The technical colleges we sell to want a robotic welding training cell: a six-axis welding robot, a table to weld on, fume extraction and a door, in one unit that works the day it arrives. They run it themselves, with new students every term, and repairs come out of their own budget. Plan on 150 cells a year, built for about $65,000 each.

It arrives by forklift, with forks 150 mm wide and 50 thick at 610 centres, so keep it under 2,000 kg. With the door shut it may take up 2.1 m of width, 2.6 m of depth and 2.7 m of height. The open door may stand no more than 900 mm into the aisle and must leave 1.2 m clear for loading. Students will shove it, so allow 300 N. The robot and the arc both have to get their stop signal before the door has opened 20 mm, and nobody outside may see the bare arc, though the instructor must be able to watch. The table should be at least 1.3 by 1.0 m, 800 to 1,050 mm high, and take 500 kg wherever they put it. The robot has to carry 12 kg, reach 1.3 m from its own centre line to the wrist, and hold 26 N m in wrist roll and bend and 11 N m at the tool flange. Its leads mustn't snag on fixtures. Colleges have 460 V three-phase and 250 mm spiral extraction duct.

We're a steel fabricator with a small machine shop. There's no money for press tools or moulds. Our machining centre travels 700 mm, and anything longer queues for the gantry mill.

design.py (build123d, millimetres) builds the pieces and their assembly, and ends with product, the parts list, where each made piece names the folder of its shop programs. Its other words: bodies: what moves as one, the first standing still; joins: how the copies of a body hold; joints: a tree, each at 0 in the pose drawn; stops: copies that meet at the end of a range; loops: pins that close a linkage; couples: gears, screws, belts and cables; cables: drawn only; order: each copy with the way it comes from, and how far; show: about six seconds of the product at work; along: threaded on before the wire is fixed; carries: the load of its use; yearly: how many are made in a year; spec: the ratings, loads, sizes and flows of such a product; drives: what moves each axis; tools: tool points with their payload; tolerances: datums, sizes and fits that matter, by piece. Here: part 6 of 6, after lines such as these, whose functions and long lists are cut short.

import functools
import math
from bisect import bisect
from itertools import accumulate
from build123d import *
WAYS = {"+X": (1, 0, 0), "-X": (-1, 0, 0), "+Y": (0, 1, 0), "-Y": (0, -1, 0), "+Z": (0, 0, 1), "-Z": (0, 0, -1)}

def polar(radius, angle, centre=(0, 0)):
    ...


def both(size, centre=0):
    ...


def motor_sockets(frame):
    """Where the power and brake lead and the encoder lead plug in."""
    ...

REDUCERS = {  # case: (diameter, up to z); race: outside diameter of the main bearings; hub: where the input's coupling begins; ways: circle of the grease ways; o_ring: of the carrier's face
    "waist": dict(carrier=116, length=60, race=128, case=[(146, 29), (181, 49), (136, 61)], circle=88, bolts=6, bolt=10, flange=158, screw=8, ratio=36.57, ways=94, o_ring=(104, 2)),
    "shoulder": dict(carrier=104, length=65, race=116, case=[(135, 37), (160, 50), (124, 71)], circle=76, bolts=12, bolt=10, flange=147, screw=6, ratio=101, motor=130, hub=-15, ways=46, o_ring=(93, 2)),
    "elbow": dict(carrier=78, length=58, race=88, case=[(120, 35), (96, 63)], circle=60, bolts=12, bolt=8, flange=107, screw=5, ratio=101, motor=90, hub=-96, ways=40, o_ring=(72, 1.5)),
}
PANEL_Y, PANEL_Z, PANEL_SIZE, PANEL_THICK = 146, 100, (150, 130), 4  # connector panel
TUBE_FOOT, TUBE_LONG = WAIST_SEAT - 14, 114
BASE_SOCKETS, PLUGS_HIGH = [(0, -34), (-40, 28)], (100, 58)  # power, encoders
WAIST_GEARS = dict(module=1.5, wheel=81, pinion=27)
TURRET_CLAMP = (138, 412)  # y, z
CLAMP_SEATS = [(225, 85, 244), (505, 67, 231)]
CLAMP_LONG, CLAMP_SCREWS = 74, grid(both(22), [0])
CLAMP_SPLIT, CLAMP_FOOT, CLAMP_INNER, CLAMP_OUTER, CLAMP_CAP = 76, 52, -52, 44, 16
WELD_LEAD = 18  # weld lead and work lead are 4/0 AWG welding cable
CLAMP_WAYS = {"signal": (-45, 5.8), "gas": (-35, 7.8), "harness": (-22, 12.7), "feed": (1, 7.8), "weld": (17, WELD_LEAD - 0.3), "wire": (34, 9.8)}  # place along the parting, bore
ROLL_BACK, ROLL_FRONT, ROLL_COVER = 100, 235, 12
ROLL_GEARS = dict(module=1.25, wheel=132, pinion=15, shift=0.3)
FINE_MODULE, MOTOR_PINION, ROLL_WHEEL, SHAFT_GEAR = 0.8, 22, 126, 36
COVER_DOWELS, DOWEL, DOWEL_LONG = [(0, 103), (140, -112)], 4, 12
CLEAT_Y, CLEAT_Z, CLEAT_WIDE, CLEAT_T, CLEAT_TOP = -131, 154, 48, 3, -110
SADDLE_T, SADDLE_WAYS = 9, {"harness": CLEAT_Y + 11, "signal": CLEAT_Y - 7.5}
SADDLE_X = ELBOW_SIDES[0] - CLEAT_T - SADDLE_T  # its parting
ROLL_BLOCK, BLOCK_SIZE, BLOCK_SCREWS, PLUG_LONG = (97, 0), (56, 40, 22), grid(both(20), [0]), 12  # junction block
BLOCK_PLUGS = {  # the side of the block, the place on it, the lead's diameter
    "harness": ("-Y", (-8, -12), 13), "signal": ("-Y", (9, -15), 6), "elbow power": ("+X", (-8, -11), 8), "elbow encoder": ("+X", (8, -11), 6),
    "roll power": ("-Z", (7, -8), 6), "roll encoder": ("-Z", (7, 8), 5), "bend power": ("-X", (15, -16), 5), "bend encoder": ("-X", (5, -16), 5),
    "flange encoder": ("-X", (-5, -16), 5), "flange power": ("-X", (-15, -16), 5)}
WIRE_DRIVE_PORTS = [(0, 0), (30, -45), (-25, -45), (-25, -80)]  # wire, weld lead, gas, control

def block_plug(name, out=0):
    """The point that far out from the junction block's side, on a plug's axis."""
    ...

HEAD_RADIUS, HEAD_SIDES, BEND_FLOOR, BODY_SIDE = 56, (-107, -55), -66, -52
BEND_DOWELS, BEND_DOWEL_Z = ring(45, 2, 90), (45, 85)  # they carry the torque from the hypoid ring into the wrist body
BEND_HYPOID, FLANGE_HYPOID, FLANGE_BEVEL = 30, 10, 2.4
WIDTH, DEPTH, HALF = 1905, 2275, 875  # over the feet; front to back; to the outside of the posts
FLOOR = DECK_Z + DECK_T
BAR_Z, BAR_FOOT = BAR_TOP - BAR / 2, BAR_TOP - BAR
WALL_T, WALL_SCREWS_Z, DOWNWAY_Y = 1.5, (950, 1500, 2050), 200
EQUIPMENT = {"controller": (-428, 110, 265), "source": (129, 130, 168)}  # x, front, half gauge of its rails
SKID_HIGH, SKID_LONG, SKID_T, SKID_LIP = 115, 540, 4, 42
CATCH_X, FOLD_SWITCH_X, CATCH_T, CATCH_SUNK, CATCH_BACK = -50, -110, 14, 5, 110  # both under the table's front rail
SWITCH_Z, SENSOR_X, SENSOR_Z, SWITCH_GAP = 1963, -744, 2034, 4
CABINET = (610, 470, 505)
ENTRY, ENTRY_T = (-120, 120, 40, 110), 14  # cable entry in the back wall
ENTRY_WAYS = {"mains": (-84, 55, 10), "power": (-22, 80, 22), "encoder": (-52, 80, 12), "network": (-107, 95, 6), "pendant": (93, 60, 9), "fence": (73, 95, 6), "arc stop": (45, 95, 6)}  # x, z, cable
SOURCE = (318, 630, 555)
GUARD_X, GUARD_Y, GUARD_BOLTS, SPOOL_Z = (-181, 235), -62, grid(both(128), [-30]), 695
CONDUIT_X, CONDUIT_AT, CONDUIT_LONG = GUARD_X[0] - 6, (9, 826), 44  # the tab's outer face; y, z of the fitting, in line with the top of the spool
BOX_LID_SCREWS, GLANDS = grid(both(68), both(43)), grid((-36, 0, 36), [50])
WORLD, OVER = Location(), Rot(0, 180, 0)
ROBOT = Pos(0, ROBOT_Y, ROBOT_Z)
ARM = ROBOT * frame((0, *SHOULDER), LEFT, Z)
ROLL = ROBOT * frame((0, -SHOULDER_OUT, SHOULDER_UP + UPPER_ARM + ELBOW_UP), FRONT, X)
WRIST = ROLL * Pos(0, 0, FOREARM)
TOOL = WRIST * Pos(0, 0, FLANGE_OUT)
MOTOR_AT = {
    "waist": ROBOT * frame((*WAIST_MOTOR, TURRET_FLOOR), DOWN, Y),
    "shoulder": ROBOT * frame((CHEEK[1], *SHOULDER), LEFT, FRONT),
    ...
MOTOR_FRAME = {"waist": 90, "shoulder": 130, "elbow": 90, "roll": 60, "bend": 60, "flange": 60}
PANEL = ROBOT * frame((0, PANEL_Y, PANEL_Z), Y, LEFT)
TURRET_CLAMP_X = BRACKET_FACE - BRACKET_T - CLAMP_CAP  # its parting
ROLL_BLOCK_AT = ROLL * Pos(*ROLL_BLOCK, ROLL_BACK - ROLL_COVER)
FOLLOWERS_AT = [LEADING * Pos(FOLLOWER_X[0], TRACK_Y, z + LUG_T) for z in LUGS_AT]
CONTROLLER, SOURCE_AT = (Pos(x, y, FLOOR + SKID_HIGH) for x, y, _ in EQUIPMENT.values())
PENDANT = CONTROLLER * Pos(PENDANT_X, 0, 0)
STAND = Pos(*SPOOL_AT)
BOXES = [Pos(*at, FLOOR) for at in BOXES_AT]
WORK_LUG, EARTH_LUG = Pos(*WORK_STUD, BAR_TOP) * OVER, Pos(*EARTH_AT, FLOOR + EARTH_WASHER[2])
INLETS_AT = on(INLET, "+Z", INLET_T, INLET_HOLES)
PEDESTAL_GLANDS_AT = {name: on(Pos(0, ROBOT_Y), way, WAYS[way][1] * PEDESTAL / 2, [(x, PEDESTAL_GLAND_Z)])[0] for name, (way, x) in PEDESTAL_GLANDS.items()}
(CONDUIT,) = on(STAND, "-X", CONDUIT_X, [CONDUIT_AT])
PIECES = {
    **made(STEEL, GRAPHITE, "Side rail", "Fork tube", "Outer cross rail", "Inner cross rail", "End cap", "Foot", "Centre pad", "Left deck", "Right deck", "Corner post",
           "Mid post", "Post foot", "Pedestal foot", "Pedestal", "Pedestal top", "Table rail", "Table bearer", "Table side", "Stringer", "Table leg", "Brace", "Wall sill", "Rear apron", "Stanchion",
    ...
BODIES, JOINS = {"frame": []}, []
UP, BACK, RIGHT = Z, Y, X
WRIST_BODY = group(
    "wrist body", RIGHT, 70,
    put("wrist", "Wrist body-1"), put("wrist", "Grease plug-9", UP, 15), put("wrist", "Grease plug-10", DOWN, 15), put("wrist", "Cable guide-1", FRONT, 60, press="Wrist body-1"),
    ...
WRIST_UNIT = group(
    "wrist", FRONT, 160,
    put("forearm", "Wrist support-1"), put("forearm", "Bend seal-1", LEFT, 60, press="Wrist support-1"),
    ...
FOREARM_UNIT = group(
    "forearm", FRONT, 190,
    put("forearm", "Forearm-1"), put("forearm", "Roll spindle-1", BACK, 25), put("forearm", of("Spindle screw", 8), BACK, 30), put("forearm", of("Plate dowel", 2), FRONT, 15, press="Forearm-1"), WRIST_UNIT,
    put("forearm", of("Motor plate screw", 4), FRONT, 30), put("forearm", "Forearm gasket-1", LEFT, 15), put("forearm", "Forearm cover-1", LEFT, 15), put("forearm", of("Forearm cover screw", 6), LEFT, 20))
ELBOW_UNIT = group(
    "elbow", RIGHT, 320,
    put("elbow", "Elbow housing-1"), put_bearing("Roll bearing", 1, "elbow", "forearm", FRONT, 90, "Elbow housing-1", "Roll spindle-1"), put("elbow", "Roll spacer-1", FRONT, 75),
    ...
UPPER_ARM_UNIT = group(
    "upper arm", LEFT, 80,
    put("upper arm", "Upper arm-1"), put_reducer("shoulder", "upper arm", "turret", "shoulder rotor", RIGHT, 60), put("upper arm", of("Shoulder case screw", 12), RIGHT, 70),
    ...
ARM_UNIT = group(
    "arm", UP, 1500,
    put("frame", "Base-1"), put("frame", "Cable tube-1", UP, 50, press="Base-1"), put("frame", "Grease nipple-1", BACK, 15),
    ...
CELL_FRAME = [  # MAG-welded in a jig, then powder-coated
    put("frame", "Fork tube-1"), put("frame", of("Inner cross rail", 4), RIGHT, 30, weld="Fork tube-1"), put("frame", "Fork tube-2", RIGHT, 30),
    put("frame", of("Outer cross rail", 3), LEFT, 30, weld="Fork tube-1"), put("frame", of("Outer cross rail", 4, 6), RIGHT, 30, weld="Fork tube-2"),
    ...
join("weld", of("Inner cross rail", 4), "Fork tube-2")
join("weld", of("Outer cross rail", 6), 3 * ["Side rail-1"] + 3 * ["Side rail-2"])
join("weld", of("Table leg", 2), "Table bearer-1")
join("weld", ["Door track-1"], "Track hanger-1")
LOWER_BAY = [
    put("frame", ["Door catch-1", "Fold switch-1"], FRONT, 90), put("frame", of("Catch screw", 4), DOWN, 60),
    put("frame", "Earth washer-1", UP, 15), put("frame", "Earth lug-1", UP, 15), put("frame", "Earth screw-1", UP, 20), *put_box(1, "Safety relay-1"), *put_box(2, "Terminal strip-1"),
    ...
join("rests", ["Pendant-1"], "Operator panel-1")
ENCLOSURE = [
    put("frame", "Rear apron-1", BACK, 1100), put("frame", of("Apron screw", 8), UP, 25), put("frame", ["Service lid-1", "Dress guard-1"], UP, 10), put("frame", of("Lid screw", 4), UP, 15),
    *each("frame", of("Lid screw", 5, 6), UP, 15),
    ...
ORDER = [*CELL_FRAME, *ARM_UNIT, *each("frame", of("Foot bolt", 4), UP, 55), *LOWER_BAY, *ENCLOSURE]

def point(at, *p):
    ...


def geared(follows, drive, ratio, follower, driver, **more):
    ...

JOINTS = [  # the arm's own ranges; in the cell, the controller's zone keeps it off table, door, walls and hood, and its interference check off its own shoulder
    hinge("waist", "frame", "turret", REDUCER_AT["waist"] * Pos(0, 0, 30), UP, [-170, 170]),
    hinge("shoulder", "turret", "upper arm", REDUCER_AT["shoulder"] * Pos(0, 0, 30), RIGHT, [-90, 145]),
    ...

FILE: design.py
# The hypoid and bevel pairs are bought gear sets, not cased reducers. Bending the wrist also turns the flange by 1 / 2.4 as much, which the controller
# takes out with the flange motor. The couples leave that share out, and the split gear's float on its springs
COUPLES = [
    geared("waist input", "waist", -REDUCERS["waist"]["ratio"], "Waist reducer input-1", "Waist reducer carrier-1", unit=True),
    geared("waist rotor", "waist input", -WAIST_GEARS["wheel"] / WAIST_GEARS["pinion"], "Waist pinion-1", "Waist gear-1"),
    geared("shoulder rotor", "shoulder", 1 - REDUCERS["shoulder"]["ratio"], "Shoulder reducer input-1", "Shoulder reducer case-1", unit=True),  # the motor stands on the carrier
    geared("elbow rotor", "elbow", REDUCERS["elbow"]["ratio"] - 1, "Elbow reducer input-1", "Elbow reducer carrier-1", unit=True),
    geared("layshaft", "roll", -ROLL_GEARS["wheel"] / ROLL_GEARS["pinion"], "Layshaft-1", "Roll gear-1"),
    geared("roll rotor", "layshaft", -ROLL_WHEEL / MOTOR_PINION, "Motor pinion-1", "Roll wheel-1"),
    geared("bend shaft", "bend", BEND_HYPOID, "Bend hypoid pinion-1", "Bend hypoid ring-1", unit=True),
    geared("bend rotor", "bend shaft", -SHAFT_GEAR / MOTOR_PINION, "Motor pinion-2", "Shaft gear-1"),
    geared("cross shaft", "flange", -FLANGE_BEVEL, "Bevel pinion-1", "Bevel ring-1", unit=True),
    geared("flange shaft", "cross shaft", FLANGE_HYPOID, "Flange hypoid pinion-1", "Flange hypoid ring-1", unit=True),
    geared("flange rotor", "flange shaft", -SHAFT_GEAR / MOTOR_PINION, "Motor pinion-3", "Shaft gear-2"),
]
# Rated torque is the lesser of the reducer's and the geared motor's; the amplifier holds the wrist's peaks to what its teeth bear.
DRIVES = [{"joint": j, "by": [f"Stator {MOTOR_FRAME[j]}-{k}", f"Rotor {MOTOR_FRAME[j]}-{k}"], "rated": rated, "peak": peak, "speed": speed, "brake": True, **more}
          for j, k, rated, peak, speed, more in (("waist", 1, 265, 660, 260, {}), ("shoulder", 1, 600, 1500, 240, {}), ("elbow", 2, 245, 610, 260, {}),
                                                 ("roll", 1, 54, 110, 430, {}), ("bend", 2, 44, 90, 450, {}), ("flange", 3, 32, 45, 720, {"with": "bend"}))]

# Each pair of dowel holes is reamed in one set-up on the machining centre, and checked on the measuring machine.
REAMED, REAMED_AND_HARDENED = {"size": "H7", "position": 0.04}, {"position": 0.05}
TOLERANCES = {piece: {"features": [{"at": [round(v, 3) for v in at], **band} for at in holes]} for piece, band, holes in (
    ("Elbow housing", REAMED, [(*p, ROLL_BACK + DOWEL) for p in COVER_DOWELS]),
    ("Roll cover", REAMED, [(*p, ROLL_BACK - DOWEL) for p in COVER_DOWELS]),
    ("Wrist body", REAMED, [(BODY_SIDE + DOWEL, *p[::-1]) for p in BEND_DOWELS]),
    ("Trunnion", REAMED_AND_HARDENED, [(*p, DOWEL - BODY_SIDE) for p in BEND_DOWELS]))}

# ------------------------------------------------------------------------ cables
# Supply: two cords of 460 V three-phase with earth, each fused at the wall and gripped by its gland in the inlet plate. One (37 A, fused 40 A) runs to
#   the welding source's switch. The other (4 A) runs through the 10 A fuses of the terminal strip in the right-hand box to the controller's isolator
#   and transformer. The strip's earth terminal is wired to a lug on the deck, which bonds the welded frame and all that is screwed to it; toothed washers
#   under that lug and under the boxes' screws cut through the paint.
# Rails: 200 V three-phase 9 A from the transformer, through the stop unit's two contactors, to the six-axis amplifier (300 V DC link);
#   24 V 10 A from the main board's supply for brakes, cabinet fan, pendant, stop unit, safety relay and door switches; 5 V 2 A for the encoders,
#   backed by the 6 V battery box; 40 V 10 A from the welding source for wire drive and gas valve; 10 to 40 V 450 A for the arc.
# Motors and brakes: amplifier outputs 1 to 6 and its brake outputs -> power cable -> power socket in the base. Waist (1 kW, 18 A peak) and
#   shoulder (2.3 kW, 40 A peak) have their own leads; elbow (18 A peak), roll, bend and flange (9 A peak each) share the trunk to the junction block.
#   The nine phases of waist, shoulder and elbow take the socket's 40 A poles; the wrist's phases and the brakes take its 16 A poles.
# Encoders: amplifier's serial inputs 1 to 6 <- encoder cable <- encoder socket <- waist and shoulder leads, and the signal trunk from the block.
# Stops: the buttons on the operator panel (wired in the cabinet) and on the pendant (pendant cable) open the stop unit's contactors. Door sensor and
#   door switch, in series, and the fold switch each feed two pulsed channels of the safety relay, whose contacts are the stop unit's two fence inputs.
#   The stop unit's two safe outputs are wired to the source's shutdown inputs, so any stop also ends arc and wire feed; reset is on the operator panel.
# Welding: main board -> Ethernet -> source; source + -> weld lead -> wire drive -> torch cable -> tip; table -> work lead -> source -.
# Gas: regulator at the wall -> inlet -> hose -> the wire drive's valve -> torch cable -> nozzle. Fume: hood -> baffle -> duct collar -> the shop's extractor.


def lead(d, *stretches, finish="black rubber"):
    """A cable through stretches (body, frame, points...). A point (x, y, z) may add the way that the cable runs there, or bends smoothly."""
    marks = [(body, Vector(point(at, *p[:3])), p[3:] and Vector(point(at, *WAYS[p[3]])) - at.position) for body, at, *points in stretches for p in points]
    chords = [b[1] - a[1] for a, b in zip(marks, marks[1:])]
    ways = [(a / a.length ** 2 + b / b.length ** 2).normalized() for a, b in zip(chords[:1] + chords, chords + chords[-1:])]
    return {"d": d, "finish": finish, "through": [[body, [round(v, 2) for v in at], [round(v, 3) for v in (given or way)]] for (body, at, given), way in zip(marks, ways)]}


# All ten leads rise through the waist on its axis, loose in the cable tube, and take its turn as twist over 300 or more.
TUBE_PLACES = {"harness": (-4, 15), "signal": (-15, 11), "gas": (-18, 1), "feed": (-13, -10), "weld": (-2, -2), "wire": (1, -17),
               "waist power": (9, 15), "waist encoder": (9, 5), "shoulder power": (15, -7), "shoulder encoder": (18, 4)}
TO_TURRET_CLAMP = {"signal": [(-23, 14, 367), (-62, 54, 375)], "gas": [(-29, 10, 377), (-62, 56, 384)], "harness": [(-19, 24, 382), (-37, 38, 394), (-63, 66, 395)],
                   "feed": [(-31, 8, 393), (-58, 49, 412)], "weld": [(-23, 14, 404), (-50, 44, 425)], "wire": [(-17, -2, 407), (-40, 23, 432), (-59, 52, 443)]}
# The six that go on lie side by side in a loop of 850 behind the shoulder: its middle, and the tilt of the row
SHOULDER_LOOP = [(-65, 365, 400, 0), (-150, 425, 395, 0), (-260, 375, 395, 20), (-265, 225, 440, 55), (-250, 170, 475, 90), (-240, 105, 550, 90)]


def up_the_tube(name):
    return ("frame", ROBOT, *[(*TUBE_PLACES[name], z, "+Z") for z in (205, TUBE_FOOT + TUBE_LONG)])


def over_the_turret(way):
    """From the cable tube through the turret's clamp, and round the shoulder loop."""
    place, (y, z) = CLAMP_WAYS[way][0], TURRET_CLAMP
    clamp = [(TURRET_CLAMP_X, end, z + place, "+Y") for end in both(CLAMP_LONG / 2 + 1, y)]
    loop = [(x + out, y, z + up) for x, y, z, tilt in SHOULDER_LOOP for out, up in [polar(place, 90 + tilt)]]
    return ("turret", ROBOT, *TO_TURRET_CLAMP[way], *clamp, *loop[:3]), ("upper arm", ROBOT, *loop[3:])


def up_the_arm(way):
    y, z = CLAMP_SPLIT, CLAMP_WAYS[way][0]
    return ("upper arm", ARM, *[(x + end, side + y, out + z, "+X") for x, side, out in CLAMP_SEATS for end in both(CLAMP_LONG / 2 + 1)])


def through_saddle(way):
    return ("elbow", ROLL, *[(SADDLE_X, SADDLE_WAYS[way], z, "-Z") for z in both(CLEAT_WIDE / 2 + 1, CLEAT_Z)[::-1]])


def at_block(name, leaving=True):
    """A lead's end in its plug on the junction block."""
    side = BLOCK_PLUGS[name][0]
    return ("elbow", ROLL_BLOCK_AT, (*block_plug(name, PLUG_LONG), side if leaving else "+" + side[1]))


def into_motor(joint, body, socket):
    """The end of a motor's power lead (socket 0) or encoder lead (1)."""
    size = MOTOR_FRAME[joint]
    return body, MOTOR_AT[joint], (*motor_sockets(size)[socket], "+Z" if size == 60 else "+Y")


def from_socket(socket, across, up=0, via=()):
    """From the back of a base socket."""
    x, z = across - BASE_SOCKETS[socket][0], PANEL_Z + BASE_SOCKETS[socket][1] + up
    return ("frame", ROBOT, (x, PANEL_Y - 18 * socket, z, "-Y"), *via)


def through_gland(box, k, end, outward=False):
    x, z = GLANDS[k]
    points = [(x, 80, z, "-Y"), (x, 41, z, "-Y"), end(x, z)]
    return ("frame", BOXES[box], *([(*p[:3], "+" + p[3][1]) for p in points[::-1]] if outward else points))

def through_entry(way, sign):
    """Into the controller's back ("-") or out of it ("+")."""
    x, z, _ = ENTRY_WAYS[way]
    return ("frame", CONTROLLER, *[(x, CABINET[1] + y, z, sign + "Y") for y in (0, ENTRY_T)[::1 if sign == "+" else -1]])


def to_strip(x, z):
    return x, 22, z - 1, "-Y"


def to_wrist(joint, socket, angle, turn):
    """From the junction block through the roll spindle, beside the torch cable."""
    u, v = polar(19.5, angle)
    return lead(5, at_block(f"{joint} {('power', 'encoder')[socket]}"), ("elbow", ROLL, turn, (u, v, 92, "+Z")), ("forearm", ROLL, (u, v, 292, "+Z")), into_motor(joint, "forearm", socket))


def to_wire_drive(way, d, start, rise, loop, port):
    """In by its gland in the pedestal, up the waist's axis and the arm, and in a loop of 1060 behind the elbow."""
    gland = ("frame", PEDESTAL_GLANDS_AT[way], (0, 0, 34, "-Z"), (0, 0, -11, "-Z"))
    return lead(d, start, gland, ("frame", ROBOT, (*rise, "+Z")), up_the_tube(way), *over_the_turret(way), up_the_arm(way), ("elbow", ROLL, *loop, (*WIRE_DRIVE_PORTS[port], -165, "+Z")))


def down_the_post(x, run):
    """Behind the left front post and along the floor."""
    return (x, DOWNWAY_Y, 1700, "-Z"), (x, DOWNWAY_Y, 260, "-Z"), (x, 330, FLOOR + 4, "+Y"), (x, 800, FLOOR + 4, "+Y"), (-560, run, FLOOR + 4, "+X"), (-300, run + 30, FLOOR + 20)


SOURCE_BACK, AMPLIFIER_FOOT = EQUIPMENT["source"][1] + SOURCE[1], FLOOR + SKID_HIGH + 200
CABLES = [
    # the controller's cord and its way on from the fuses, the frame's earth lead, and the welding source's cord
    lead(10, ("frame", INLETS_AT[2], (0, 0, 50, "-Z"), (0, 0, -25, "-Z")), ("frame", WORLD, (320, 1800, FLOOR + 5, "-Y"), (320, 1200, FLOOR + 5, "-Y")), through_gland(1, 2, to_strip)),
    lead(10, through_gland(1, 0, to_strip, True), ("frame", WORLD, (50, 1040, 205, "-X"), (-380, 900, 280)), through_entry("mains", "-"), ("frame", WORLD, (-563, 520, 290, "-X"))),
    lead(6, through_gland(1, 1, to_strip, True), ("frame", EARTH_LUG, (55, -12, 58), (12.5, 0, 12, "-Z")), finish="#60b020 plastic"),
    lead(16, ("frame", INLETS_AT[1], (0, 0, 50, "-Z"), (0, 0, -25, "-Z")), ("frame", WORLD, (285, 1700, FLOOR + 8, "-Y"), (285, 1200, FLOOR + 8, "-Y"), (240, 960, 450, "+Z"), (210, SOURCE_BACK, 720, "-Y"))),
    # controller to the arm's base, to the welding source and to the pendant
    *[lead(d, ("frame", WORLD, (x, y, AMPLIFIER_FOOT, "-Z")), through_entry(way, "+"), ("frame", WORLD, (x + 20, 1100, FLOOR + d / 2, "+Y"), (x + 110, 1500, FLOOR + d / 2, "+Y"), (-u - 110, 1760, 260)),
           ("frame", PANEL, (u, v - 130, high + 130, "+Y"), (u, v, PANEL_THICK + high, "-Z")))
      for way, y, (u, v), high in zip(("power", "encoder"), (460, 480), BASE_SOCKETS, PLUGS_HIGH) for x, d in [(EQUIPMENT["controller"][0] + ENTRY_WAYS[way][0], ENTRY_WAYS[way][2])]],
    lead(6, ("frame", WORLD, (-550, 490, AMPLIFIER_FOOT, "-Z")), through_entry("network", "+"), ("frame", WORLD, (-300, 830, 400), (20, 850, 640), (60, SOURCE_BACK, 700, "-Y"))),
    lead(9, ("frame", PENDANT, (-99, -35, 5), (-118, -28, -22), (-130, 60, -80), (-110, 220, -110, "+Y"), (-70, 440, -110, "+Y"), (-10, 600, -40), (15, 580, 35)), through_entry("pendant", "-"),
         ("frame", WORLD, (-288, 530, 295, "+X"))),
    # in spatter-proof sleeving: door sensor to door switch, door switch and fold switch to the safety relay; on to the stop unit, and from there to the source's shutdown inputs
    lead(5, ("frame", WORLD, (SENSOR_X + 17.5, 66, SENSOR_Z, "+X"), (-690, 62, (SENSOR_Z + SWITCH_Z) / 2, "-Z"), (-712, 57, SWITCH_Z, "-X"))),
    lead(6, ("frame", WORLD, (-745, 55, SWITCH_Z - 25, "-Z"), (-755, 110, 1880), (-772, 182, 1810), *down_the_post(-797, 1000)), through_gland(0, 0, to_strip)),
    lead(6, ("frame", WORLD, (FOLD_SWITCH_X, CATCH_BACK, BAR_FOOT - CATCH_T / 2, "+Y"), (FOLD_SWITCH_X, 400, BAR_FOOT - 4, "+Y"), (FOLD_SWITCH_X, 960, BAR_FOOT - 4, "+Y"), (-120, 1100, 700, "-Z"),
             (-156, 1090, 260, "-Z")), through_gland(0, 1, to_strip)),
    lead(6, through_gland(0, 2, to_strip, True), ("frame", WORLD, (-130, 1030, 230, "+Z"), (-280, 860, 320)), through_entry("fence", "-"), ("frame", WORLD, (-288, 505, 330, "+X"))),
    lead(6, ("frame", WORLD, (-288, 480, 355, "-X")), through_entry("arc stop", "+"), ("frame", WORLD, (-250, 770, 450), (30, 820, 600), (95, SOURCE_BACK, 660, "-Y"))),
    # waist and shoulder motors
    lead(8, from_socket(0, 9), up_the_tube("waist power"), ("turret", ROBOT, (9, 28, 443), (-31, 12, 482), (-93, 29, 495), (-101, 61, 477)), into_motor("waist", "turret", 0)),
    lead(6, from_socket(1, 0, 5, [(16, 32, 139)]), up_the_tube("waist encoder"), ("turret", ROBOT, (0, 2, 450), (-50, 9, 498), (-77, 55, 507)), into_motor("waist", "turret", 1)),
    lead(9, from_socket(0, 26), up_the_tube("shoulder power"), ("turret", ROBOT, (27, -8, 371), (50, -15, 382), (69, -28, 381), (80, -60, 374, "-Y"))),
    lead(6, from_socket(1, 5, -4), up_the_tube("shoulder encoder"), ("turret", ROBOT, (49, 1, 387), (99, -18, 399), (124.5, -68, 402, "-Y"))),
    # power and signal trunks; from the arm's upper clamp a loop of 770 runs past the elbow's hub to the saddle on the cleat, and they lie still from there to the junction block
    lead(13, from_socket(0, -12), up_the_tube("harness"), *over_the_turret("harness"), up_the_arm("harness"), ("upper arm", ARM, (640, 44, 217), (609, -191, 228)), ("elbow", ARM, (644, -325, 165), (705, -278, 81)),
         through_saddle("harness"), ("elbow", ROLL, (-82, -103, 85), (-73, -92, 71), (-28, -80, 50), (30, -91, 53), (45, -89, 58)), at_block("harness", False)),
    lead(6, from_socket(1, -5, -4, [(-12, 41, 147)]), up_the_tube("signal"), *over_the_turret("signal"), up_the_arm("signal"), ("upper arm", ARM, (628, 58, 206), (594, -190, 216)),
         ("elbow", ARM, (626, -329, 166), (687, -280, 82)), through_saddle("signal"), ("elbow", ROLL, (-82, -121, 91), (-55, -95, 81), (60, -92, 73), (95, -65, 68)), at_block("signal", False)),
    # elbow, roll, bend and flange motors
    lead(8, at_block("elbow power"), ("elbow", ROLL, (178, -35, 50), (176, -80, 10)), into_motor("elbow", "elbow", 0)),
    lead(6, at_block("elbow encoder"), ("elbow", ROLL, (194, -25, 48), (202, -95, 5)), into_motor("elbow", "elbow", 1)),
    lead(6, at_block("roll power"), ("elbow", ROLL, (108, -25, -48), (122, -70, -90), (130, -97, -70)), into_motor("roll", "elbow", 0)),
    lead(5, at_block("roll encoder"), ("elbow", ROLL, (114, -8, -28), (125, -46, -78)), into_motor("roll", "elbow", 1)),
    to_wrist("bend", 0, 100, (11, 18, 68)), to_wrist("bend", 1, 55, (19, 13, 75)), to_wrist("flange", 0, -100, (11, -18, 68)), to_wrist("flange", 1, -55, (19, -13, 75)),
    # weld lead, control cable, gas hose and wire conduit to the wire drive, and the wire from its spool into the conduit
    to_wire_drive("weld", WELD_LEAD, ("frame", WORLD, (100, SOURCE_BACK, 330, "+Y")), (-2, -2, -240), [(-246, -179, -268), (-222, -175, -494), (-80, -152, -573), (33, -63, -411)], 1),
    to_wire_drive("feed", 8, ("frame", WORLD, (40, SOURCE_BACK, 600, "+Y")), (-13, -10, -200), [(-230, -185, -270), (-220, -215, -510), (-110, -190, -590), (-20, -100, -430)], 3),
    to_wire_drive("gas", 8, ("frame", WORLD, (70, DEPTH - 86, FLOOR + 35, "-Y"), (60, 1950, FLOOR + 4, "-Y")), (-18, 1, -160),
                  [(-196, -182, -270), (-197, -202, -524), (-100, -160, -593), (-13, -71, -442)], 2),
    to_wire_drive("wire", 10, ("frame", CONDUIT, (0, 0, CONDUIT_LONG - 20, "+Z"), (0, 0, CONDUIT_LONG, "+Z"), (0, 290, 270)), (30, 0, -230),
                  [(-270, -150, -285), (-240, -150, -490), (-110, -110, -565), (5, -20, -405)], 0),
    lead(1.2, ("frame", STAND, (0, CONDUIT_AT[0], SPOOL_Z + 138.6, "-X")), ("frame", CONDUIT, (0, 0, -14, "+Z"), (0, 0, CONDUIT_LONG - 20, "+Z")), finish="copper"),
    # The torch cable is 50 longer than the straight run, and waves in the forearm while the wrist is straight. At a bend of 140 degrees, on its least radius of 66, it
    # takes up 45 of that. With it fitted, the controller holds bend to 140 and flange to 270 degrees each way.
    lead(22, ("elbow", ROLL, (0, 0, 56, "+Z"), (0, 0, 296, "+Z")), ("forearm", ROLL, (24, -26, 420), (27, -19, 448), (27, -13, 462), (-22, 56, 596)), ("wrist", WRIST, (-3, 6, 21), (0, 0, 60, "+Z")),
         ("flange", TOOL, (0, 0, 60, "+Z"))),
    # work lead
    lead(WELD_LEAD, ("frame", WORLD, (190, SOURCE_BACK, 330, "+Y"), (125, 1040, 480)), ("frame", WORK_LUG, (10.4 + WELD_LEAD, 0, 2 * WELD_LEAD, "-Z"))),
]

# ------------------------------------------------------------------------ the cell at work: run a seam along the table as it is taught, come home, shut and open the door

AXES = ("waist", "shoulder", "elbow", "roll", "bend", "flange")
PASS = [  # the axes' angles and the seconds to get there: over the seam's start, down, along 600 of seam, up, home
    ((-17.5, 16.5, -22.8, -20.6, -49.5, 88.6), 1), ((-17.9, 20.2, -28.8, -24.3, -36.3, 87.6), 0.4), ((-9.4, 10.2, -43.2, -12, -12.1, 50.9), 0.6),
    ((2.8, 7.9, -47.4, 5, -3.8, 29.6), 0.6), ((15.8, 9.8, -46.3, 20, 1.6, 14.6), 0.6), ((14.8, 2.4, -43.4, 20, -7.7, 9.6), 0.3), ((0, 0, 0, 0, 0, 0), 0.9)]
SHOW = [*[{"move": dict(zip(AXES, angles)), "seconds": seconds} for angles, seconds in PASS], *[{"move": {"fold": angle}, "seconds": 1} for angle in (180, 0)]]

product = {
    "name": "Robotic welding training cell",
    "yearly": 150,
    "pieces": PIECES,
    "bodies": BODIES,
    "joins": JOINS,
    "joints": JOINTS,
    "couples": COUPLES,
    "loops": [{"between": ["frame", "leading leaf"], "at": point(FOLLOWERS_AT[0], 0, 0, 6), "axis": list(UP), "type": "slot", "along": list(RIGHT)}],
    "stops": [{"joint": "fold", "at": 0, "between": ["Follower roller-1", "Track stop-1"]}, {"joint": "fold", "at": 180, "between": ["Leading rail-1", "Door catch-1"]}],
    "drives": DRIVES,
    "tolerances": TOLERANCES,
    "tools": [{"on": "Tool flange-1", "at": point(TOOL, 0, 0, 0), "payload_kg": 12}],
    "cables": CABLES,
    "order": ORDER,
    "show": SHOW,
    "carries": [{"on": ["Table plate-1"], "newtons": 4900}],
    "spec": {"grams": 1450000, "size": [WIDTH, None, None], "volts": 460,
             "loads": [{"joint": j, "newton_metres": moment} for j, moment in (("roll", 26), ("bend", 26), ("flange", 11))]},
}
